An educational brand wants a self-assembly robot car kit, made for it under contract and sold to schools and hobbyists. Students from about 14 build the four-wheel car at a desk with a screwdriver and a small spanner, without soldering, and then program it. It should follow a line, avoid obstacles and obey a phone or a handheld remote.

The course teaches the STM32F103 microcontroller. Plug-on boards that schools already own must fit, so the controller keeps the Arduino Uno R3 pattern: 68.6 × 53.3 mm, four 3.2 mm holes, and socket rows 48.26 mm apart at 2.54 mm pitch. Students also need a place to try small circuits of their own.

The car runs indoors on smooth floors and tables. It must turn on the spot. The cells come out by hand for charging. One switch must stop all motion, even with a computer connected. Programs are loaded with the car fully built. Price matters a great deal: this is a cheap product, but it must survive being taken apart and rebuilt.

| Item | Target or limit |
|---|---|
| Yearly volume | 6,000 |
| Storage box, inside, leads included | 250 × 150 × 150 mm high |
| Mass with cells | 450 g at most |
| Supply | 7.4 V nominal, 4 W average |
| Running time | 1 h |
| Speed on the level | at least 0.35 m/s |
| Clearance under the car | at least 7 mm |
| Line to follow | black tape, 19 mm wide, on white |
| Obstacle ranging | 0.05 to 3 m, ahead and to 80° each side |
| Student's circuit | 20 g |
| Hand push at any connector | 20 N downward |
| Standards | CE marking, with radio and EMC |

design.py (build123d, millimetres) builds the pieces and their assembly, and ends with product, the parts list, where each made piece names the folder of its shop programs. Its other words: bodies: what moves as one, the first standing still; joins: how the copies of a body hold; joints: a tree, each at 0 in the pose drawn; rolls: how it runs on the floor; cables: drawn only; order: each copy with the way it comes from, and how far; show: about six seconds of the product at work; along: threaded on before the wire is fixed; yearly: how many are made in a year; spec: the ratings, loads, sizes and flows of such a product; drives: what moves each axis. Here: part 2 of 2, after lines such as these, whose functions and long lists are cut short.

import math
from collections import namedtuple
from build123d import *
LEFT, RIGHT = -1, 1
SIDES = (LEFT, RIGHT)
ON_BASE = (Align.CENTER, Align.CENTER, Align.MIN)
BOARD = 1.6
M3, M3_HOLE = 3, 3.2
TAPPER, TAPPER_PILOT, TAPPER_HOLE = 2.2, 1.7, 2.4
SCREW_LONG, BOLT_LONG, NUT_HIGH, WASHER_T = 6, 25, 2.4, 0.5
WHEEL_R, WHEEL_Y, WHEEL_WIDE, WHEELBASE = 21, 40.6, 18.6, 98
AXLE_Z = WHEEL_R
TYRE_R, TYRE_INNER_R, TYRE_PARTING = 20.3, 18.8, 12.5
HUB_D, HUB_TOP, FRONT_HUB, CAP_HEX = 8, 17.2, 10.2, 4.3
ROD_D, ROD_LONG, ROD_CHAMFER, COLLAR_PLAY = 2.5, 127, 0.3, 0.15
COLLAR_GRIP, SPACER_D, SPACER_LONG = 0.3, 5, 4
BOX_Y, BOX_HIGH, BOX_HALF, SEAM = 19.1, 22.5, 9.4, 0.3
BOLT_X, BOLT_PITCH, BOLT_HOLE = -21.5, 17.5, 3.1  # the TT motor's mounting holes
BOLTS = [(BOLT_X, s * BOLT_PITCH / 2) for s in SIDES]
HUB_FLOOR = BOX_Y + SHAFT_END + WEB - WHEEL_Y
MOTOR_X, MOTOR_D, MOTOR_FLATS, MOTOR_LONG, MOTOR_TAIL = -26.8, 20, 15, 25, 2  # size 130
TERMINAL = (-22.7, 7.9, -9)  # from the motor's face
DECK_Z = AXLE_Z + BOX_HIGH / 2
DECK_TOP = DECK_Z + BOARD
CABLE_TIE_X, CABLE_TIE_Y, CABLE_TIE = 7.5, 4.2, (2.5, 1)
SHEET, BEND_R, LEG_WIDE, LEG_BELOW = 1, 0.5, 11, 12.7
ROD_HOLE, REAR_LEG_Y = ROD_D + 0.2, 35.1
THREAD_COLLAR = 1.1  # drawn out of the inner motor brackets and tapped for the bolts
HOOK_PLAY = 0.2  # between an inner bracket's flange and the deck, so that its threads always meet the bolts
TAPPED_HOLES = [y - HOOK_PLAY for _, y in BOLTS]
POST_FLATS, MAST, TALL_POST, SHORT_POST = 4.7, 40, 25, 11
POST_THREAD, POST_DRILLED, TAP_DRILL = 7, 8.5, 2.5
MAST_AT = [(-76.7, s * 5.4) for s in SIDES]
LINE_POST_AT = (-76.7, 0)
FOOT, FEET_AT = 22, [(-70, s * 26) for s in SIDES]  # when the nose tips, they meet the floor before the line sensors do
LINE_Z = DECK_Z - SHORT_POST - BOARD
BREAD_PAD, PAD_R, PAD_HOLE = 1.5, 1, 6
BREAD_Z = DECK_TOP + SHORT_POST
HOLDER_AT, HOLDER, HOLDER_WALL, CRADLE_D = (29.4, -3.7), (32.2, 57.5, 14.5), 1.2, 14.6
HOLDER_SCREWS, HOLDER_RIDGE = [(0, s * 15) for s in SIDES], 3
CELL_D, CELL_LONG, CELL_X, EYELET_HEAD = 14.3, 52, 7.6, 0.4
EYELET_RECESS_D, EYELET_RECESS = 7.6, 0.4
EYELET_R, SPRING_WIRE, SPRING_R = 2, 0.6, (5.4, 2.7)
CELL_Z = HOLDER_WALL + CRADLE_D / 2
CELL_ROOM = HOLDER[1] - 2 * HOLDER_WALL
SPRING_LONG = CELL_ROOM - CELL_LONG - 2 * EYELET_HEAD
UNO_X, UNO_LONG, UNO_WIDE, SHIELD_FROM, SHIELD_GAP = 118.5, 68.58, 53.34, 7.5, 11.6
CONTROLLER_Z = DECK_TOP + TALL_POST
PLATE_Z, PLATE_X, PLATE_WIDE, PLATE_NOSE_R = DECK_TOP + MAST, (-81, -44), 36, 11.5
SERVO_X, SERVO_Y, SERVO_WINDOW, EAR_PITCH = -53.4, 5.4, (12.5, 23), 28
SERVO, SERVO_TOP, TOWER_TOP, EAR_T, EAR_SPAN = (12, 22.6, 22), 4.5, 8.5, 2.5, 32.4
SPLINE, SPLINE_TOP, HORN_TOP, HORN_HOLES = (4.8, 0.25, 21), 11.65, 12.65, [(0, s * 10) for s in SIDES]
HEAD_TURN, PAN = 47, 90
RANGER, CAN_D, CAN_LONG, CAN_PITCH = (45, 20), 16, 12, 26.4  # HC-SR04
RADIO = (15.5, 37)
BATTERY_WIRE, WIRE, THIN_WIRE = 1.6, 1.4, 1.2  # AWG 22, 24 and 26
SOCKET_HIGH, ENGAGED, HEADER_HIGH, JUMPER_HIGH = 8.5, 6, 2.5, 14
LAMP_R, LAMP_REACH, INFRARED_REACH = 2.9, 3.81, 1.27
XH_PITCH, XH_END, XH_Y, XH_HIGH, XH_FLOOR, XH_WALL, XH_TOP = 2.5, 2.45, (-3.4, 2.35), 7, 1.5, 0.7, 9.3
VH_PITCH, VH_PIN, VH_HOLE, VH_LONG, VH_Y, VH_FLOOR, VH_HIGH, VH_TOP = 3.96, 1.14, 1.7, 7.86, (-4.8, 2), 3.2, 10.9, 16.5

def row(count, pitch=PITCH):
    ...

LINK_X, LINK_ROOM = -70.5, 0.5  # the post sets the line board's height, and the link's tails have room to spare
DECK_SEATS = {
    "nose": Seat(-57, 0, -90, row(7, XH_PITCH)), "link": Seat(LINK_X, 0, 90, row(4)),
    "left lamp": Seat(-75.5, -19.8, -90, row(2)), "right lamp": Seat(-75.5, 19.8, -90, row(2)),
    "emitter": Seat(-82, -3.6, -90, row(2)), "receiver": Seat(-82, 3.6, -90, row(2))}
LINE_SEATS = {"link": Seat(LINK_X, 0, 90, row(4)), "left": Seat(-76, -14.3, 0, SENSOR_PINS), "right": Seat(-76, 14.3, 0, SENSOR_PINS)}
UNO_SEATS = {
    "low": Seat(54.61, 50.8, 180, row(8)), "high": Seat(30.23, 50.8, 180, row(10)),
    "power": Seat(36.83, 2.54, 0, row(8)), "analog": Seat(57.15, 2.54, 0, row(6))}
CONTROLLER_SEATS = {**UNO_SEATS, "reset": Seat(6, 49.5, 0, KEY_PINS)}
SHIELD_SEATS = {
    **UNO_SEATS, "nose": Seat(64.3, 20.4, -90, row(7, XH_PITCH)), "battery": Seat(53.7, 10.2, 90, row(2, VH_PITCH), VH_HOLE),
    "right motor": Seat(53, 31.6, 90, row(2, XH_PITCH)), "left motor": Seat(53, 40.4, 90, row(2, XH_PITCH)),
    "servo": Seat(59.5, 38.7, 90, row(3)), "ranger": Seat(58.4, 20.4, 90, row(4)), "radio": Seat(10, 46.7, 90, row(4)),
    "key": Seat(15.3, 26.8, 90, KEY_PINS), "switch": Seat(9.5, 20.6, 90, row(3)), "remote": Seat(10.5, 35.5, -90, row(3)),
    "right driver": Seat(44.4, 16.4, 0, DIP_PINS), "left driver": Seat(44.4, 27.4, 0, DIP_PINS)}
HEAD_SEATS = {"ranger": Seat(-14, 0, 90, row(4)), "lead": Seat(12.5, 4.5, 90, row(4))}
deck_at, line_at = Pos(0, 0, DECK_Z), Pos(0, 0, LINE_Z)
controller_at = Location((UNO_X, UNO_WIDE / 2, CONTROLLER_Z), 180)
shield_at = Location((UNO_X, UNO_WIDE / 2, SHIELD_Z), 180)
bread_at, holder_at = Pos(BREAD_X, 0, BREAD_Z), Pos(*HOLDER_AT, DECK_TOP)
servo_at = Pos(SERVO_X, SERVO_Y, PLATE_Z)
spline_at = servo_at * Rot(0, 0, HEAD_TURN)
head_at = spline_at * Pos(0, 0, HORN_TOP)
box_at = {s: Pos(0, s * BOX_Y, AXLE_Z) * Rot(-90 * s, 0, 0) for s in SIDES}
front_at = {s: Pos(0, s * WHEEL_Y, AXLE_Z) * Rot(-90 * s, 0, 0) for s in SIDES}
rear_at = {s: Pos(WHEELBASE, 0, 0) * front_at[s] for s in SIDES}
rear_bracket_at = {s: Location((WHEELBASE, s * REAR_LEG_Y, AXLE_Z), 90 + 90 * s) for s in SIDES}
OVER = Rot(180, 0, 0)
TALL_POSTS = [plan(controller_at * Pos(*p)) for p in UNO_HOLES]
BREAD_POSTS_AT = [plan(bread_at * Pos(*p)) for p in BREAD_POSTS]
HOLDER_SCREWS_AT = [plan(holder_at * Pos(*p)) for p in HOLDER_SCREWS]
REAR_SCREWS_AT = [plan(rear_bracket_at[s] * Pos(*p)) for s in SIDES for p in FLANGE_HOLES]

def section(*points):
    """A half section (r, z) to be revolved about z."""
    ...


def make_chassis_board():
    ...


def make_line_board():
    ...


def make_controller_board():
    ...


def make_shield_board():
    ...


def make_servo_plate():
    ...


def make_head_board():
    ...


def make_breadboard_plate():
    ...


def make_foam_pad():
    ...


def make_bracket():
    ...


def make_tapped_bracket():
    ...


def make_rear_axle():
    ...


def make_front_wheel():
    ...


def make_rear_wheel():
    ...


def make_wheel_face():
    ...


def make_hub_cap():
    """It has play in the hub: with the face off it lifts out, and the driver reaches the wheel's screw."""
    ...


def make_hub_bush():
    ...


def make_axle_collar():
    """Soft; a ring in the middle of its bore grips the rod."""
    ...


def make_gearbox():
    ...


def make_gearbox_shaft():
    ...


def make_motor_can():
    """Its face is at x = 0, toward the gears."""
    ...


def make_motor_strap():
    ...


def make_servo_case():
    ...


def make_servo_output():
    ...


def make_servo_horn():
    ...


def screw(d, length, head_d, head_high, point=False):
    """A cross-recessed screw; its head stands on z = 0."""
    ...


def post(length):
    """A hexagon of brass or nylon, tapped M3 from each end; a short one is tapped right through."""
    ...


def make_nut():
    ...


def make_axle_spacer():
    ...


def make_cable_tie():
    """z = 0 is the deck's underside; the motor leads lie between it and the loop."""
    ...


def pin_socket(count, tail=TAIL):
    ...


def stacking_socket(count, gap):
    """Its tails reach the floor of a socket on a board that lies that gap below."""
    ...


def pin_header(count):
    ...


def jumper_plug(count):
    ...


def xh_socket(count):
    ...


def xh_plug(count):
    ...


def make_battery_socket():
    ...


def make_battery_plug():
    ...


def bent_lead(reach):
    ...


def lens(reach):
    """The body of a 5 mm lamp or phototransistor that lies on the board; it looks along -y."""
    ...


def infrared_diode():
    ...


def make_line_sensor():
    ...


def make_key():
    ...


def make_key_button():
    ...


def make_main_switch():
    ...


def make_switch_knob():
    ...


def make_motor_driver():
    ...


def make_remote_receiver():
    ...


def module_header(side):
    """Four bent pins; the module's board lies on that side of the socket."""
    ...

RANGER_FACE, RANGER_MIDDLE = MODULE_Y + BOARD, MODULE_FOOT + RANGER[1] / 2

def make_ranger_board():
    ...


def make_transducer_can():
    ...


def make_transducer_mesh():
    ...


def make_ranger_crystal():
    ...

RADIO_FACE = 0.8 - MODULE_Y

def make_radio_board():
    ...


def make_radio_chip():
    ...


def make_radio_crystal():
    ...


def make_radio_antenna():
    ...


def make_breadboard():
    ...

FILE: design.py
def make_battery_holder():
    wide, long, high = HOLDER
    with BuildPart() as holder:
        Box(wide, long, high, align=ON_BASE)
        fillet(holder.edges().filter_by(Axis.Y).group_by(Axis.Z)[-1], 3)
        with BuildSketch(Plane.XZ):
            with GridLocations(2 * CELL_X, 0, 2, 1):
                with Locations((0, CELL_Z)):
                    Circle(CRADLE_D / 2)
                    Rectangle(CELL_D - 0.8, high, align=(Align.CENTER, Align.MIN))  # the cell snaps through this mouth
        extrude(amount=CELL_ROOM / 2, both=True, mode=Mode.SUBTRACT)
        # Finger notch, and the slits that let the four side clips spring
        with BuildSketch(Plane.YZ):
            with Locations((0, high)):
                RectangleRounded(21, 2 * (high - 6), 2)
                with GridLocations(CELL_ROOM - 3, 0, 2, 1):
                    RectangleRounded(3, 2 * (high - 6), 1)
        extrude(amount=wide, both=True, mode=Mode.SUBTRACT)
        with Locations((0, 0, HOLDER_RIDGE)):
            Box(2 * CELL_X, 38, high, align=ON_BASE, mode=Mode.SUBTRACT)
        with Locations(*[(x, y, HOLDER_RIDGE) for x, y in HOLDER_SCREWS]):
            CounterBoreHole(M3_HOLE / 2, 2.9, HOLDER_RIDGE - HOLDER_WALL)  # sinks the screw heads clear of the cells
        with BuildSketch(Plane.XZ):
            with Locations(*[(s * CELL_X, CELL_Z) for s in SIDES]):
                Circle(1.25)
        extrude(amount=long, both=True, mode=Mode.SUBTRACT)
        with Locations(*[(a * CELL_X, b * long / 2, CELL_Z) for a in SIDES for b in SIDES]):
            Cylinder(EYELET_RECESS_D / 2, 2 * EYELET_RECESS, rotation=(90, 0, 0), mode=Mode.SUBTRACT)
        with Locations(*[(0, s * long / 2, CELL_Z) for s in SIDES]):
            Box(1, 2 * HOLDER_WALL, 7.5, mode=Mode.SUBTRACT)
    return holder.part


def make_holder_eyelet():
    """z = 0 is the end wall's inside."""
    grip = HOLDER_WALL - EYELET_RECESS
    with BuildPart() as eyelet:
        revolve(section((0.8, EYELET_HEAD), (EYELET_R, EYELET_HEAD), (EYELET_R, 0), (1.25, 0), (1.25, -grip), (2.3, -grip),
                        (2, -HOLDER_WALL), (0.8, -HOLDER_WALL)))
    return eyelet.part


def make_holder_spring():
    """Fitted, 2.7 long; it is 8 when free. Its four turns nest down to 1.2, and a cell of 53 leaves it 1.7. Its tail is closed round the eyelet's head."""
    (foot, tip), top = SPRING_R, EYELET_HEAD + SPRING_LONG
    with BuildPart() as spring:
        revolve(section((foot - SPRING_WIRE, 0), (foot, 0), (foot, SPRING_WIRE), (tip, top), (tip - SPRING_WIRE, top),
                        (foot - SPRING_WIRE, SPRING_WIRE)))  # conical coil
        with BuildSketch():
            Rectangle(foot - SPRING_WIRE / 2, SPRING_WIRE, align=(Align.MAX, Align.CENTER))
            Circle(EYELET_R + SPRING_WIRE)
            Circle(EYELET_R, mode=Mode.SUBTRACT)
        extrude(amount=EYELET_HEAD)
    return spring.part


def make_bridge_spring():
    """Its tail runs to the other cell's eyelet, and puts the cells in series."""
    with BuildPart() as spring:
        add(make_holder_spring())
        with BuildSketch():
            with Locations((-CELL_X, 0)):
                Rectangle(2 * (CELL_X - EYELET_R) - SPRING_WIRE, SPRING_WIRE)
            with Locations((-2 * CELL_X, 0)):
                Circle(EYELET_R + SPRING_WIRE)
                Circle(EYELET_R, mode=Mode.SUBTRACT)
        extrude(amount=EYELET_HEAD)
    return spring.part


def make_cell():
    r, can = CELL_D / 2, CELL_LONG - 1.2
    with BuildPart() as cell:
        revolve(section((0, 0), (r - 0.4, 0), (r, 0.5), (r, can - 3.5), (r - 0.4, can - 3), (r, can - 2.5), (r, can - 0.5), (r - 0.4, can),
                        (2.55, can), (2.55, CELL_LONG), (0, CELL_LONG)))
    return cell.part


def seat(board_at, seats, *names):
    return [board_at * seats[name].place for name in names]


def at(places, z, turn=Rot(0, 0, 0)):
    return [Pos(x, y, z) * turn for x, y in places]


ranger_at = head_at * HEAD_SEATS["ranger"].place * Pos(0, 0, SOCKET_HIGH)
ranger_face = ranger_at * Pos(0, RANGER_FACE, RANGER_MIDDLE) * Rot(-90, 0, 0)
radio_at = shield_at * SHIELD_SEATS["radio"].place * Pos(0, 0, SOCKET_HIGH) * Rot(0, 0, 180)
radio_face = radio_at * Pos(0, RADIO_FACE, 0) * Rot(-90, 0, 0) * Rot(0, 0, 180)
cell_at = {s: holder_at * Pos(s * CELL_X, 0, CELL_Z) * Rot(-90 * s, 0, 0) for s in SIDES}  # plus ends: front cell left, rear cell right
front_minus, front_plus, rear_minus, rear_plus = [cell_at[s] * flip * Pos(0, 0, -CELL_ROOM / 2) for s in SIDES for flip in (Pos(), OVER)]

if __name__ == "__main__":
    pan_screw, bolt = screw(M3, SCREW_LONG, 5.6, 2.4), screw(M3, BOLT_LONG, 5.6, 2.4)
    wafer_screw, small_screw = screw(M3, SCREW_LONG, 5.6, 0.9), screw(M3, SCREW_LONG, 4.4, 1.8)
    tapping_screw, horn_screw = [screw(TAPPER, length, 4.2, 1.8, point=True) for length in (8, 6.5)]
    nut, bracket, tapped_bracket, face, eyelet = make_nut(), make_bracket(), make_tapped_bracket(), make_wheel_face(), make_holder_eyelet()
    mast_post, controller_post, short_post, foot = post(MAST), post(TALL_POST), post(SHORT_POST), post(FOOT)
    gearbox, shaft, can, strap = make_gearbox(), make_gearbox_shaft(), make_motor_can(), make_motor_strap()
    front_wheel, rear_wheel, cap, bush = make_front_wheel(), make_rear_wheel(), make_hub_cap(), make_hub_bush()
    collar, spacer, cell = make_axle_collar(), make_axle_spacer(), make_cell()
    socket4, socket8, stacking8, header4, jumper4 = pin_socket(4), pin_socket(8), stacking_socket(8, SHIELD_GAP), pin_header(4), jumper_plug(4)
    socket7, socket2, plug7, plug2 = xh_socket(7), xh_socket(2), xh_plug(7), xh_plug(2)
    lamp, lead, infrared = lens(LAMP_REACH), bent_lead(LAMP_REACH), infrared_diode()
    sensor, key, button, driver = make_line_sensor(), make_key(), make_key_button(), make_motor_driver()
    transducer, mesh = make_transducer_can(), make_transducer_mesh()

    boxes, fronts, rears = box_at.values(), front_at.values(), rear_at.values()
    nose_seats = seat(deck_at, DECK_SEATS, "nose") + seat(shield_at, SHIELD_SEATS, "nose")
    lamp_seats = seat(deck_at, DECK_SEATS, "left lamp", "right lamp")
    power_seats = seat(shield_at, SHIELD_SEATS, "left motor", "right motor")
    lead_seats = seat(head_at, HEAD_SEATS, "lead") + seat(shield_at, SHIELD_SEATS, "ranger")
    key_seats = seat(controller_at, CONTROLLER_SEATS, "reset") + seat(shield_at, SHIELD_SEATS, "key")
    can_places = [ranger_face * Pos(s * CAN_PITCH / 2, 0, 0) for s in SIDES]
    flats_along = Rot(0, 0, 30)

    assembly = Compound(children=[
        deck_at * make_chassis_board(),  # Chassis board-1
        *[p * socket7 for p in nose_seats],  # Nose socket
        deck_at * DECK_SEATS["link"].place * stacking_socket(4, SHORT_POST - LINK_ROOM),  # Link socket-1
        *[p * lamp for p in lamp_seats],  # Red lamp
        *[p * Pos(*pin) * lead for p in lamp_seats for pin in row(2)],  # Lamp lead
        deck_at * DECK_SEATS["emitter"].place * infrared,  # Infrared emitter-1
        deck_at * DECK_SEATS["receiver"].place * infrared,  # Infrared receiver-1

        line_at * make_line_board(),  # Line board-1
        line_at * LINE_SEATS["link"].place * socket4,  # Four-way socket-1
        *[p * Pos(0, 0, -BOARD) * OVER * sensor for p in seat(line_at, LINE_SEATS, "left", "right")],  # Line sensor

        *[p * gearbox for p in boxes],  # Gearbox
        *[p * shaft for p in boxes],  # Gearbox shaft
        *[p * Pos(MOTOR_X, 0, 0) * can for p in boxes],  # Motor can
        *[p * strap for p in boxes],  # Motor strap
        *[Location((BOLT_X, s * (BOX_Y + BOX_HALF), AXLE_Z), 90 + 90 * s) * bracket for s in SIDES],  # Bracket
        *[Location((BOLT_X, s * (BOX_Y - BOX_HALF), AXLE_Z + HOOK_PLAY), 90 - 90 * s) * tapped_bracket for s in SIDES],  # Tapped bracket
        *[p * q * bolt for p in boxes for q in at(BOLTS, BOX_HALF + SHEET)],  # Motor bolt
        *[p * front_wheel for p in fronts],  # Front wheel
        *[p * Pos(0, 0, HUB_FLOOR) * tapping_screw for p in fronts],  # Wheel screw
        *[p * Pos(0, 0, HUB_TOP) * cap for p in fronts],  # Hub cap

        *[p * bracket for p in rear_bracket_at.values()],  # Bracket
        *[p * pan_screw for p in at(REAR_SCREWS_AT, DECK_TOP + SHEET)],  # Pan screw
        Pos(WHEELBASE, 0, AXLE_Z) * Rot(90, 0, 0) * make_rear_axle(),  # Rear axle-1
        *[p * Pos(0, 0, (REAR_LEG_Y + SHEET - WHEEL_Y - SPACER_LONG) / 2) * spacer for p in rears],  # Axle spacer
        *[p * rear_wheel for p in rears],  # Rear wheel
        *[p * Pos(0, 0, HUB_TOP) * bush for p in rears],  # Hub bush
        *[p * Pos(0, 0, WHEEL_WIDE + COLLAR_PLAY) * collar for p in rears],  # Axle collar
        *[p * Pos(0, 0, WHEEL_WIDE) * face for p in (*fronts, *rears)],  # Wheel face

        holder_at * make_battery_holder(),  # Battery holder-1
        *[p * eyelet for p in (front_minus, front_plus, rear_plus)],  # Holder eyelet
        front_minus * make_holder_spring(),  # Holder spring-1
        rear_minus * make_bridge_spring(),  # Bridge spring-1
        *[p * Pos(0, 0, EYELET_HEAD + SPRING_LONG) * cell for p in (front_minus, rear_minus)],  # Cell
        *[p * wafer_screw for p in at(HOLDER_SCREWS_AT, DECK_TOP + HOLDER_WALL)],  # Wafer screw
        *[p * nut for p in at(REAR_SCREWS_AT + HOLDER_SCREWS_AT, DECK_Z, OVER)],  # Nut
        Pos(CABLE_TIE_X, 0, DECK_Z) * make_cable_tie(),  # Cable tie-1

        *[p * mast_post for p in at(MAST_AT, DECK_TOP)],  # Mast post
        *[p * controller_post for p in at(TALL_POSTS, DECK_TOP, flats_along)],  # Controller post
        *[p * short_post for p in at(BREAD_POSTS_AT, DECK_TOP) + at([LINE_POST_AT], LINE_Z + BOARD)],  # Short post
        *[p * foot for p in at(FEET_AT, DECK_Z - FOOT)],  # Nose foot
        *[p * pan_screw for p in at(MAST_AT + TALL_POSTS + BREAD_POSTS_AT, DECK_Z, OVER)],  # Pan screw
        *[p * pan_screw for p in at([LINE_POST_AT], DECK_TOP) + at([LINE_POST_AT], LINE_Z, OVER) + at(FEET_AT, DECK_TOP)],  # Pan screw

        bread_at * make_breadboard_plate(),  # Breadboard plate-1
        *[p * wafer_screw for p in at(BREAD_POSTS_AT, BREAD_Z + BOARD) + at(MAST_AT, PLATE_Z + BOARD)],  # Wafer screw
        bread_at * Pos(0, 0, BOARD) * make_foam_pad(),  # Foam pad-1
        bread_at * Pos(0, 0, BOARD + BREAD_PAD) * make_breadboard(),  # Breadboard-1

        controller_at * make_controller_board(),  # Controller board-1
        *[p * small_screw for p in at(TALL_POSTS, CONTROLLER_Z + BOARD)],  # Controller screw
        controller_at * UNO_SEATS["high"].place * pin_socket(10),  # Ten-way socket-1
        *[p * socket8 for p in seat(controller_at, UNO_SEATS, "low", "power")],  # Eight-way socket
        controller_at * UNO_SEATS["analog"].place * pin_socket(6),  # Six-way socket-1
        *[p * key for p in key_seats],  # Key
        *[p * button for p in key_seats],  # Key button

        shield_at * make_shield_board(),  # Shield board-1
        shield_at * UNO_SEATS["high"].place * stacking_socket(10, SHIELD_GAP),  # Ten-way stacking socket-1
        *[p * stacking8 for p in seat(shield_at, UNO_SEATS, "low", "power")],  # Eight-way stacking socket
        shield_at * UNO_SEATS["analog"].place * stacking_socket(6, SHIELD_GAP),  # Six-way stacking socket-1
        *[p * socket2 for p in power_seats],  # Power socket
        *[p * driver for p in seat(shield_at, SHIELD_SEATS, "left driver", "right driver")],  # Motor driver
        shield_at * SHIELD_SEATS["battery"].place * make_battery_socket(),  # Battery socket-1
        shield_at * SHIELD_SEATS["servo"].place * pin_header(3),  # Servo header-1
        *[p * header4 for p in lead_seats],  # Ranger header
        shield_at * SHIELD_SEATS["radio"].place * socket4,  # Four-way socket-2
        shield_at * SHIELD_SEATS["switch"].place * make_main_switch(),  # Main switch-1
        shield_at * SHIELD_SEATS["switch"].place * make_switch_knob(),  # Switch knob-1
        shield_at * SHIELD_SEATS["remote"].place * make_remote_receiver(),  # Remote receiver-1
        radio_at * make_radio_board(),  # Radio board-1
        radio_at * module_header(-1),  # Radio pins-1
        radio_face * Pos(0.5, 19.5, 0) * make_radio_chip(),  # Radio chip-1
        radio_face * Pos(2, 27.5, 0) * make_radio_crystal(),  # Radio crystal-1
        radio_face * Pos(0, RADIO[1] - 3, 0) * make_radio_antenna(),  # Radio antenna-1

        Pos(0, 0, PLATE_Z) * make_servo_plate(),  # Servo plate-1
        servo_at * make_servo_case(),  # Servo case-1
        *[p * tapping_screw for p in at([(SERVO_X, s * EAR_PITCH / 2) for s in SIDES], PLATE_Z - EAR_T, OVER)],  # Servo screw
        spline_at * make_servo_output(),  # Servo output-1
        spline_at * make_servo_horn(),  # Servo horn-1
        head_at * make_head_board(),  # Head board-1
        *[head_at * p * horn_screw for p in [Pos(), *at(HORN_HOLES, BOARD)]],  # Horn screw
        head_at * HEAD_SEATS["ranger"].place * socket4,  # Four-way socket-3
        ranger_at * make_ranger_board(),  # Ranger board-1
        ranger_at * module_header(1),  # Ranger pins-1
        *[p * transducer for p in can_places],  # Transducer can
        *[p * mesh for p in can_places],  # Transducer mesh
        ranger_face * Pos(0, -7.2, 0) * make_ranger_crystal(),  # Ranger crystal-1

        *[p * plug7 for p in nose_seats],  # Nose plug
        *[p * plug2 for p in power_seats],  # Power plug
        shield_at * SHIELD_SEATS["battery"].place * make_battery_plug(),  # Battery plug-1
        *[p * jumper4 for p in lead_seats],  # Ranger plug
        shield_at * SHIELD_SEATS["servo"].place * jumper_plug(3),  # Servo plug-1
    ])


# Cables

def point(place, x=0, y=0, z=0):
    return (place * Pos(x, y, z)).position


def cable(d, colour, points, start, end, on_head=0):
    """A wire through the points, leaving along start and arriving along end. Its first on_head points turn with the head."""
    points = [Vector(p) for p in points]
    ways = [Vector(start), *[(b - a).normalized() + (c - b).normalized() for a, b, c in zip(points, points[1:], points[2:])], Vector(end)]
    through = [["head" if k < on_head else "frame", [round(v, 2) for v in p], [round(v, 3) for v in way.normalized()]] for k, (p, way) in enumerate(zip(points, ways))]
    return {"d": d, "finish": f"{colour} plastic", "through": through}


def mouths(board_at, seats, name, height):
    """Where the wires enter a plug, from the car's left to its right."""
    return sorted((point(board_at * seats[name].place, x, 0, height - 1) for x, _ in seats[name].pins), key=lambda p: p.Y)


def beside(way, dx=0, dy=0, dz=0):
    return [Vector(p) + Vector(dx, dy, dz) for p in way]


UP, DOWN = (0, 0, 1), (0, 0, -1)
JUMPER_TOP = HEADER_HIGH + JUMPER_HIGH
RED, BLACK, BROWN, ORANGE, WHITE = "#d8281e", "black", "#6b4226", "#f29a1d", "#f0eee4"
BUNDLE = [(-24, 0, 87.5), (-17, 0.5, 93), (-8, 1, 97), (2, 1.5, 100), (13, 2, 102.5), (28, 3, 103), (42, 4.5, 99.3)]
RIBBON_WAY = [(-47, 0, 53.3), (-39.5, 0, 58.5), (-34.5, 0, 67.5), (-29.6, 0, 78), *BUNDLE]
JUMPER_RISE = [((-48.6, 16.3, 115), (-1.4, 1.3, 0)), ((-50, 14, 127), (-0.9, 1.2, 0)), ((-46.5, 12.5, 134.5), (-0.3, 1.5, 0))]  # middle, and step from wire to wire
JUMPER_WAY = [(-40, 11.5, 128), (-34, 10, 112), (-27.7, 8.5, 102), (-20, 5, 96), (-9, 2, 99), (1.5, 2, 102.3), (13, 3, 105.3), (31, 5.5, 108.3), (45, 7, 106), (56, 6.5, 99.5)]
WINDINGS, WINDING_R = (-19, -15.3, -12, -8, -2, 2, 7, 17, 31), 6  # x at each half turn of the servo lead


def bundle_axis(x):
    a, b = next((Vector(a), Vector(b)) for a, b in zip(BUNDLE, BUNDLE[1:]) if x <= b[0])
    return a + (b - a) * ((x - a.X) / (b.X - a.X)) + Vector(0, 0, 1.2), (b - a).normalized()


def winding(shift):
    """The servo lead's turns round the bundle, from its top over the left side."""
    points = []
    for k in range(2 * len(WINDINGS) - 2):
        centre, along = bundle_axis((WINDINGS[k // 2] + WINDINGS[(k + 1) // 2]) / 2)
        out = along.cross(Vector(0, 1, 0)).normalized().rotate(Axis((0, 0, 0), along), 90 * k)
        points.append(centre + out * WINDING_R + along * shift)
    return points


def ribbon():
    ends = zip(mouths(deck_at, DECK_SEATS, "nose", XH_TOP), mouths(shield_at, SHIELD_SEATS, "nose", XH_TOP))
    return [cable(THIN_WIRE, WHITE, [a, (-55, 2.1 * k, 49.3), *beside(RIBBON_WAY, dy=1.25 * k), (51.5, 6 + 1.9 * k, 91.5), b], UP, DOWN)
            for k, (a, b) in enumerate(ends, -3)]


def jumpers():
    ends = zip((RED, BROWN, BLACK, WHITE), (-1.5, -0.5, 0.5, 1.5), mouths(head_at, HEAD_SEATS, "lead", JUMPER_TOP), mouths(shield_at, SHIELD_SEATS, "ranger", JUMPER_TOP))
    return [cable(WIRE, colour, [a, *[Vector(p) + Vector(across) * k for p, across in JUMPER_RISE], *beside(JUMPER_WAY, dy=1.5 * k), b], UP, DOWN, on_head=2)
            for colour, k, a, b in ends]


def servo_lead():
    outlet = point(servo_at, 0, SERVO[1] / 2 - SERVO_Y - 0.5, SERVO_TOP - SERVO[2] + 2.8)
    ends = zip((BROWN, RED, ORANGE), (1, 0, -1), mouths(shield_at, SHIELD_SEATS, "servo", JUMPER_TOP))
    return [cable(THIN_WIRE, colour, [*beside([outlet, (-50, 19, 60), (-39, 21, 66), (-31, 17, 79), (-26, 10, 91)], dx=1.25 * k), *winding(1.25 * k),
                                      *beside([(33, 2, 111.5), (45, -5, 105), (55.5, -10.5, 98)], dy=-1.3 * k), b], (0, 1, 0), DOWN)
            for colour, k, b in ends]


def motor_leads():
    ways = {LEFT: [(66, -18.5, 88), (66, -27.5, 85), (65.5, -31.5, 74), (64, -32.5, 58), (60, -33.5, 44), (53.5, -34.3, 34), (47, -31, 26.5), (30, -13, 26.5)],
            RIGHT: [(64.5, -11, 92), (62.5, -22, 90.5), (61, -29, 79), (62, -29.5, 64), (60.5, -29.7, 50), (55.5, -30, 40), (52.7, -30.2, 33), (47, -25, 25.5), (34, -5, 26)]}
    x, y, z = TERMINAL
    tied = [(CABLE_TIE_X + dx, 0, DECK_Z - WIRE / 2 - drop) for dx, drop in ((9, 1), (2, 0), (0, 0), (-2, 0), (-8, 2.5))]
    return [cable(WIRE, colour, [a, *beside(ways[s], dx=0.8 * k, dy=0.7 * k), *beside(tied, dy=1.5 * s + 0.75 * k),
                                 *beside([(-14, 2.5 * s, AXLE_Z + 1), (-30, 2.5 * s, AXLE_Z)], dz=k),
                                 (-42, 3.5 * s, AXLE_Z + 5 * k), (MOTOR_X + x, s * (BOX_Y + z), AXLE_Z + k * y)], UP, (-0.4, s, 0))
            for s, name in ((LEFT, "left motor"), (RIGHT, "right motor"))
            for colour, k, a in zip((RED, BLACK), SIDES, mouths(shield_at, SHIELD_SEATS, name, XH_TOP))]


def battery_lead():
    way = [(46, 28.5, 49.5), (57, 25, 46.5), (66, 22, 42), (72, 25, 37), (75, 31, 40), (74, 33, 52), (73, 33, 68), (72, 32, 84), (69, 27.5, 93), (66, 21, 95)]
    ends = zip((RED, BLACK), (1, -1), mouths(shield_at, SHIELD_SEATS, "battery", VH_TOP))
    return [cable(BATTERY_WIRE, colour, [point(holder_at, k * CELL_X, HOLDER[1] / 2, CELL_Z), point(holder_at, k * CELL_X + 3, HOLDER[1] / 2 + 5, CELL_Z + 3),
                                 *beside(way, dx=0.7 * k, dy=-0.5 * k, dz=0.6 * k), b], (0, 1, 0), DOWN) for colour, k, b in ends]


# Product

def copies(name, *numbers):
    return [f"{name}-{n}" for n in numbers]


def made(name, material, finish=None, **more):
    return {name: {"folder": name.lower().replace(" ", "_"), "material": material, **({"finish": finish} if finish else {}), **more}}


def bought(what, finish, grams, **more):
    return {"bought": what, "finish": finish, "grams": grams, **more}


def put(names, way=None, travel=20, **more):
    names = [names] if isinstance(names, str) else names
    return {"put": names, **({"from": list(way), "travel": travel} if way else {}), **more}


def group(name, *steps):
    return {"group": name, "steps": list(steps)}


def thread(male, z0, z1):
    return {"male": male, "d": M3, "pitch": 0.5, "from": [0, 0, z0], "to": [0, 0, z1]}


def standoff(length, grams, kind="brass", finish="brass", material="brass C360"):
    ends = [thread(False, 0, length)] if length < 2 * POST_DRILLED else [thread(False, 0, POST_THREAD), thread(False, length, length - POST_THREAD)]
    return bought(f"{kind} hexagon standoff M3 x {length}, female both ends", finish, grams, material=material, threads=ends)


NAMES = {LEFT: "left", RIGHT: "right"}
NUMBER = {LEFT: 1, RIGHT: 2}
MOTOR_UNIT = "TT gear motor 1:48, brushed DC, 6 V 200 rpm, 0.08 N m and 1.2 A stalled, with 100 nF suppressor"
SERVO_UNIT = "SG90 micro servo 5 V 0.18 N m with potentiometer"
RANGER_UNIT, RADIO_UNIT = "HC-SR04 ultrasonic sensor module 5 V 15 mA", "Bluetooth serial module 5 V 30 mA"
HOLDER_UNIT, KEY_UNIT, SWITCH_UNIT = "battery holder 2 x AA with leads and conical springs", "tactile switch 6 x 6", "slide switch SPDT 12 V 0.5 A"
LAMP_UNIT = "red LED 5 mm 20 mA"
DARK = "#1c1c1e plastic"
RANGER_COPIES = ["Ranger board-1", "Ranger pins-1", "Ranger crystal-1", *copies("Transducer can", 1, 2), *copies("Transducer mesh", 1, 2)]
RADIO_COPIES = ["Radio board-1", "Radio pins-1", "Radio chip-1", "Radio crystal-1", "Radio antenna-1"]
SOCKETS = ["Ten-way socket-1", *copies("Eight-way socket", 1, 2), "Six-way socket-1"]
STACKING = [name.replace("socket", "stacking socket") for name in SOCKETS]
SOLDERED = {
    "Chassis board-1": ["Nose socket-1", "Link socket-1", "Infrared emitter-1", "Infrared receiver-1", *copies("Lamp lead", 1, 2, 3, 4)],
    "Line board-1": ["Four-way socket-1", *copies("Line sensor", 1, 2)],
    "Controller board-1": [*SOCKETS, "Key-1"],
    "Shield board-1": [*copies("Motor driver", 1, 2), *STACKING, "Nose socket-2", *copies("Power socket", 1, 2), "Battery socket-1", "Servo header-1",
                       "Ranger header-2", "Four-way socket-2", "Remote receiver-1", "Main switch-1", "Key-2"],
    "Head board-1": ["Four-way socket-3", "Ranger header-1"]}
PLUGGED = [*zip(copies("Nose plug", 1, 2), copies("Nose socket", 1, 2)), *zip(copies("Power plug", 1, 2), copies("Power socket", 1, 2)),
           *zip(copies("Ranger plug", 1, 2), copies("Ranger header", 1, 2)), ("Servo plug-1", "Servo header-1"), ("Battery plug-1", "Battery socket-1")]


def wheels(s):
    """Bodies, joints and joins of one side."""
    side, n = NAMES[s], NUMBER[s]
    bodies = {f"{side} wheel": [f"Front wheel-{n}", f"Wheel face-{n}", f"Hub cap-{n}", f"Wheel screw-{n}", f"Gearbox shaft-{n}"],
              f"{side} rear wheel": [f"Rear wheel-{n}", f"Wheel face-{n + 2}", f"Hub bush-{n}"]}
    joints = [{"name": body, "type": "hinge", "on": "frame", "moves": body, "at": [x, s * y, AXLE_Z], "axis": [0, 1, 0]}
              for body, (x, y) in zip(bodies, ((0, BOX_Y), (WHEELBASE, WHEEL_Y + TYRE_PARTING)))]
    joins = [[f"Hub bush-{n}", f"Rear wheel-{n}", "press"], [f"Axle collar-{n}", "Rear axle-1", "press"],
             [f"Wheel face-{n}", f"Front wheel-{n}", "snap"], [f"Wheel face-{n + 2}", f"Rear wheel-{n}", "snap"]]
    return {"bodies": bodies, "joints": joints, "joins": joins}


def drive_order(s):
    """The brackets hang in their slots by their flanges, so one hand holds the gear motor and the other drives the bolts."""
    n = NUMBER[s]
    return [put([f"{name}-{n}" for name in ("Gearbox", "Gearbox shaft", "Motor can", "Motor strap")], DOWN),
            put([f"Bracket-{n}", f"Tapped bracket-{n}"], UP, 35), put(copies("Motor bolt", 2 * n - 1, 2 * n), (0, s, 0), 40)]


def wheel_order(s):
    side, n, out = NAMES[s], NUMBER[s], (0, s, 0)
    return [
        put(f"Front wheel-{n}", out, 15), put(f"Wheel screw-{n}", out, 30), put(f"Hub cap-{n}", out, 8), put(f"Wheel face-{n}", out, 8),
        group(f"{side} rear wheel", put(f"Rear wheel-{n}"), put(f"Hub bush-{n}", out, 12), put(f"Wheel face-{n + 2}", out, 8)),
        put(f"Axle spacer-{n}", out, 30), put(f"@{side} rear wheel", out, 30), put(f"Axle collar-{n}", out, 8)]


left, right = wheels(LEFT), wheels(RIGHT)

product = {
    "name": "STM32 four-wheel smart robot car kit",
    "yearly": 6000,
    "pieces": {
        **made("Chassis board", "FR4", "#151517 plastic"), **made("Line board", "FR4", "#14648c plastic"),
        **made("Controller board", "FR4", "#14284f plastic"), **made("Shield board", "FR4", "#174a82 plastic"),
        **made("Head board", "FR4", "white plastic"), **made("Servo plate", "FR4", "white plastic"), **made("Breadboard plate", "FR4", "white plastic"),
        **made("Foam pad", "foam", "#e8e4d0 plastic"),
        **made("Bracket", "steel DC01", "zinc steel"), **made("Rear axle", "stainless steel 304"),
        **made("Tapped bracket", "steel DC01", "zinc steel", threads=[
            {"male": False, "d": M3, "pitch": 0.5, "from": [0, 0, z], "to": [0, -SHEET - THREAD_COLLAR, z]} for z in TAPPED_HOLES]),
        **made("Front wheel", "ABS", DARK), **made("Rear wheel", "ABS", DARK),
        **made("Wheel face", "PP", "#eeeef0 plastic"), **made("Hub cap", "ABS", "#eeeef0 plastic"),
        **made("Hub bush", "PA6", "#a6dc3c plastic"), **made("Axle collar", "TPU", "#a6dc3c plastic"),
        "Mast post": standoff(MAST, 5.6), "Controller post": standoff(TALL_POST, 3.1), "Short post": standoff(SHORT_POST, 1.1),
        "Nose foot": standoff(FOOT, 0.35, "nylon", DARK, "PA6"),
        "Axle spacer": bought("nylon spacer M2.5, 5 x 4", DARK, 0.06, material="PA6"),
        "Gearbox": bought(MOTOR_UNIT, "#e6d81e plastic", 10.5), "Gearbox shaft": bought(MOTOR_UNIT, "white plastic", 1, material="acetal (POM)"),
        "Motor can": bought(MOTOR_UNIT, "zinc steel", 17.5), "Motor strap": bought(MOTOR_UNIT, "#e6e4cc plastic", 1),
        "Servo case": bought(SERVO_UNIT, "#1c2fa8 plastic", 8.5), "Servo output": bought(SERVO_UNIT, "white plastic", 0.5),
        "Servo horn": bought("SG90 double-arm horn", "white plastic", 0.4, material="PA6"),
        "Nut": bought("Keps nut M3 with captive toothed lock washer", "zinc steel", 0.45, threads=[thread(False, 0, WASHER_T + NUT_HIGH)]),
        "Pan screw": {"bought": "ISO7045 M3x6"}, "Motor bolt": {"bought": "ISO7045 M3x25"},
        "Wheel screw": {"bought": "TAPPING 2.2x8"}, "Servo screw": {"bought": "TAPPING 2.2x8"}, "Horn screw": {"bought": "TAPPING 2.2x6.5"},
        "Cable tie": bought("cable tie 2.5 x 100", DARK, 0.1, material="PA6", flexible=True),  # PA66
        "Wafer screw": bought("wafer-head cross screw M3x6", "nickel", 0.45, threads=[thread(True, 0, -SCREW_LONG)]),
        "Controller screw": bought("small-head cross screw M3x6", "nickel", 0.5, threads=[thread(True, 0, -SCREW_LONG)]),
        "Battery holder": bought(HOLDER_UNIT, DARK, 8, material="PP"), "Holder eyelet": bought(HOLDER_UNIT, "brass", 0.1),
        "Holder spring": bought(HOLDER_UNIT, "nickel", 0.2), "Bridge spring": bought(HOLDER_UNIT, "nickel", 0.25),
        "Cell": bought("protected high-drain 14500 lithium-ion cell 3.7 V 0.8 Ah 5 A", "#1668e0 plastic", 20),
        "Breadboard": bought("solderless breadboard, 170 points", "#ecebf5 plastic", 14, material="ABS"),
        "Ranger board": bought(RANGER_UNIT, "#17507a plastic", 4), "Ranger pins": bought(RANGER_UNIT, DARK, 0.3),
        "Transducer can": bought(RANGER_UNIT, "aluminium", 1.8), "Transducer mesh": bought(RANGER_UNIT, "#2a2a2a plastic", 0.1),
        "Ranger crystal": bought(RANGER_UNIT, "nickel", 0.5),
        "Radio board": bought(RADIO_UNIT, "#2a6494 plastic", 2.8), "Radio pins": bought(RADIO_UNIT, DARK, 0.3), "Radio chip": bought(RADIO_UNIT, DARK, 0.1),
        "Radio crystal": bought(RADIO_UNIT, "nickel", 0.05), "Radio antenna": bought(RADIO_UNIT, "brass", 0.02),
        "Red lamp": bought(LAMP_UNIT, "#e8281a plastic", 0.2), "Lamp lead": bought(LAMP_UNIT, "nickel", 0.025),
        "Infrared emitter": bought("infrared LED 5 mm 940 nm", "clear", 0.3), "Infrared receiver": bought("phototransistor 5 mm with daylight filter, BP103BF", "black plastic", 0.3),
        "Line sensor": bought("RPR-220 reflective sensor", DARK, 0.4), "Remote receiver": bought("38 kHz infrared receiver TSOP38238", DARK, 0.5),
        "Motor driver": bought("H-bridge motor driver TA6586, DIP-8, 3 to 14 V, 5 A", DARK, 0.5),
        "Key": bought(KEY_UNIT, DARK, 0.25), "Key button": bought(KEY_UNIT, "#c0281e plastic", 0.05),
        "Main switch": bought(SWITCH_UNIT, DARK, 0.7), "Switch knob": bought(SWITCH_UNIT, DARK, 0.1),
        **{f"{word}-way socket": bought(f"pin socket 1 x {n}, 2.54 mm", DARK, 0.09 * n) for word, n in (("Four", 4), ("Six", 6), ("Eight", 8), ("Ten", 10))},
        **{f"{word}-way stacking socket": bought(f"stacking pin socket 1 x {n}, 2.54 mm", DARK, 0.11 * n) for word, n in (("Six", 6), ("Eight", 8), ("Ten", 10))},
        "Link socket": bought("stacking pin socket 1 x 4, 2.54 mm", DARK, 0.45),
        "Servo header": bought("pin header 1 x 3, 2.54 mm", DARK, 0.2), "Ranger header": bought("pin header 1 x 4, 2.54 mm", DARK, 0.25),
        "Servo plug": bought("jumper plug 1 x 3, 2.54 mm", DARK, 0.5), "Ranger plug": bought("jumper plug 1 x 4, 2.54 mm", DARK, 0.6),
        "Nose socket": bought("JST XH socket B7B-XH-A", "#f0eee4 plastic", 0.7), "Nose plug": bought("JST XH plug XHP-7", "#f0eee4 plastic", 0.8),
        "Power socket": bought("JST XH socket B2B-XH-A, 3 A", "#f0eee4 plastic", 0.3), "Power plug": bought("JST XH plug XHP-2, 3 A", "#f0eee4 plastic", 0.3),
        "Battery socket": bought("JST VH socket B2P-VH, 10 A", "#f0eee4 plastic", 0.6), "Battery plug": bought("JST VH plug VHR-2N, 10 A", "#f0eee4 plastic", 0.8)},
    "bodies": {
        "frame": ["Chassis board-1"], **left["bodies"], **right["bodies"],
        "head": ["Servo output-1", "Servo horn-1", "Head board-1", *copies("Horn screw", 1, 2, 3), *SOLDERED["Head board-1"], "Ranger plug-1", *RANGER_COPIES]},
    "joins": [
        *left["joins"], *right["joins"],
        *[[part, board, "solder"] for board, parts in SOLDERED.items() for part in parts],
        *[[a, b, "press"] for a, b in (*PLUGGED, *zip(STACKING, SOCKETS), ("Link socket-1", "Four-way socket-1"), ("Radio pins-1", "Four-way socket-2"),
                                       ("Ranger pins-1", "Four-way socket-3"))],
        *[[name, "Battery holder-1", "snap"] for name in copies("Cell", 1, 2)],
        ["Holder spring-1", "Holder eyelet-1", "crimp"], ["Bridge spring-1", "Holder eyelet-2", "crimp"],  # the holder's eyelets rivet them on
        *[[name, "Battery holder-1", "stake"] for name in copies("Holder eyelet", 1, 2, 3)],
        ["Foam pad-1", "Breadboard plate-1", "glue"], ["Breadboard-1", "Foam pad-1", "glue"],  # the pad is self-adhesive on both sides
        ["Cable tie-1", "Chassis board-1", "tie"]],
    "joints": [
        *left["joints"], *right["joints"],
        {"name": "head pan", "type": "hinge", "on": "frame", "moves": "head", "at": [SERVO_X, SERVO_Y, PLATE_Z + TOWER_TOP], "axis": [0, 0, 1],
         "range": [-PAN - HEAD_TURN, PAN - HEAD_TURN]}],

    # Peak is the stall torque, and speed is without load, at 6 V on the motors and 5 V on the servo.
    "drives": [
        *[{"joint": f"{NAMES[s]} wheel", "by": [f"Gearbox-{NUMBER[s]}", f"Gearbox shaft-{NUMBER[s]}"], "rated": 0.03, "peak": 0.08, "speed": 1200} for s in SIDES],
        {"joint": "head pan", "by": ["Servo case-1", "Servo output-1"], "rated": 0.06, "peak": 0.18, "speed": 500}],
    "rolls": {"along": [-1, 0, 0], "wheels": [["left wheel", "Front wheel-1"], ["right wheel", "Front wheel-2"],
                                              ["left rear wheel", "Rear wheel-1"], ["right rear wheel", "Rear wheel-2"]]},
    # Rails: battery, two cells in series, 7.4 V (8.4 full), 5 A, through a 10 A plug of its own kind, a 4 A resettable fuse and two 12 A
    #   transistors on the shield, one against reversed cells and one worked by the main switch. At peak it gives 2 x 1.2 + 0.9 = 3.3 A (3.7 when full).
    #   Motor rail: the battery's volts, 1.2 A a motor at peak; 5 V, 0.9 A at peak, from the LM1085; 3.3 V, 0.1 A from the controller's AMS1117.
    #   USB feeds that AMS1117 and the controller's 5 V pin, through a 0.5 A fuse and a diode. The shield's 5 V rail feeds the same pin through
    #   a diode of its own, which keeps USB off that rail, so the main switch always cuts motors and servo.
    #   Each analog pin has 330 ohms in series and a Schottky diode to 3.3 V, against plug-on boards that return 5 V.
    # Left and right motor: a TA6586 bridge each (5 A, with overcurrent and heat cut-outs), pulsed from D5, D6 and D8, D9, by a red and black pair on an XH plug.
    #   Pull-downs hold the bridges off while the controller resets. There is no brake, encoder or stop button.
    #   The program keeps the motors' mean at 6 V or less, and takes 0.5 s over a reversal: the nose dips at 0.3 g.
    # Servo: 5 V, pulses from D10, by the three-wire lead. Ranger: 5 V, trigger A0, echo D7 through a divider, by the four jumpers.
    # Nose: 5 V by the seven-way ribbon; line sensors to D2 and D3 (through the link socket), obstacle sensor to D4, lamps from A1 and A2, whose 330 ohms hold them to about 4 mA.
    # Radio: 5 V, D0 and D1, in its socket. Remote receiver D13, key D14, buzzer D15, on the shield.
    # Programs are loaded by USB through the controller's serial bridge, or at the debug header behind the shield.
    "cables": [*ribbon(), *jumpers(), *servo_lead(), *motor_leads(), *battery_lead()],
    "order": [
        put("Chassis board-1"), put(SOLDERED["Chassis board-1"][:-4], UP),
        *[put([f"Red lamp-{n}", *copies("Lamp lead", 2 * n - 1, 2 * n)], UP) for n in (1, 2)],
        put(copies("Short post", 1, 2), UP), put(copies("Pan screw", 11, 12), DOWN),
        put("Short post-3", DOWN), put("Pan screw-13", UP),
        put(copies("Nose foot", 1, 2), DOWN), put(copies("Pan screw", 15, 16), UP),
        put(copies("Mast post", 1, 2), UP), put(copies("Pan screw", 5, 6), DOWN),
        put(copies("Bracket", 3, 4), UP, 35), put(copies("Pan screw", 1, 2, 3, 4), UP), put(copies("Nut", 1, 2, 3, 4), DOWN, 8),
        put(copies("Controller post", 1, 2, 3, 4), UP), put(copies("Pan screw", 7, 8, 9, 10), DOWN),
        put(["Battery holder-1", *copies("Holder eyelet", 1, 2, 3), "Holder spring-1", "Bridge spring-1"], UP),
        put(copies("Wafer screw", 1, 2), UP), put(copies("Nut", 5, 6), DOWN, 8),
        *drive_order(LEFT), *drive_order(RIGHT),  # each gear motor has its leads soldered on before it is fitted
        put("Rear axle-1", (0, -1, 0), ROD_LONG), *wheel_order(LEFT), *wheel_order(RIGHT),
        group("line module", put("Line board-1"), put("Four-way socket-1", UP), put(copies("Line sensor", 1, 2), DOWN)),
        put("@line module", DOWN), put("Pan screw-14", DOWN),
        put("Breadboard plate-1", UP), put(copies("Wafer screw", 3, 4), UP), put("Foam pad-1", UP), put("Breadboard-1", UP),
        put("Nose plug-1", UP),
        group("servo", put("Servo plate-1"), put(["Servo case-1", "Servo output-1"], DOWN), put(copies("Servo screw", 1, 2), DOWN)),
        put("@servo", UP, 30), put(copies("Wafer screw", 5, 6), UP),
        group("controller", put("Controller board-1"), put(SOCKETS, UP), put(["Key-1", "Key button-1"], UP)),
        put("@controller", UP), put(copies("Controller screw", 1, 2, 3, 4), UP),
        group("shield", put("Shield board-1"), put(["Key-2", "Key button-2"], UP), put(["Main switch-1", "Switch knob-1"], UP), put(SOLDERED["Shield board-1"][:-2], UP)),
        put("@shield", UP), put(RADIO_COPIES, UP),
        group("head", put("Head board-1"), put(SOLDERED["Head board-1"], UP), put("Servo horn-1", DOWN), put(copies("Horn screw", 2, 3), UP)),
        put("@head", UP), put("Horn screw-1", UP), put(RANGER_COPIES, UP),
        put([plug for plug, _ in PLUGGED[1:]], UP), put("Cable tie-1", in_place="tied"), put(copies("Cell", 1, 2), UP)],
    "show": [
        {"move": {"head pan": -HEAD_TURN}, "seconds": 0.5}, {"move": {"roll": 160}, "seconds": 1.5}, {"light": True, "seconds": 0.3},
        {"move": {"head pan": PAN - HEAD_TURN}, "seconds": 0.6}, {"move": {"head pan": -PAN - HEAD_TURN}, "seconds": 1.1},
        {"move": {"head pan": 0}, "seconds": 0.7}, {"move": {"roll": 0}, "seconds": 1.5}],
    "spec": {"grams": 387, "volts": 7.4, "watts": 4, "run_hours": 1},
}
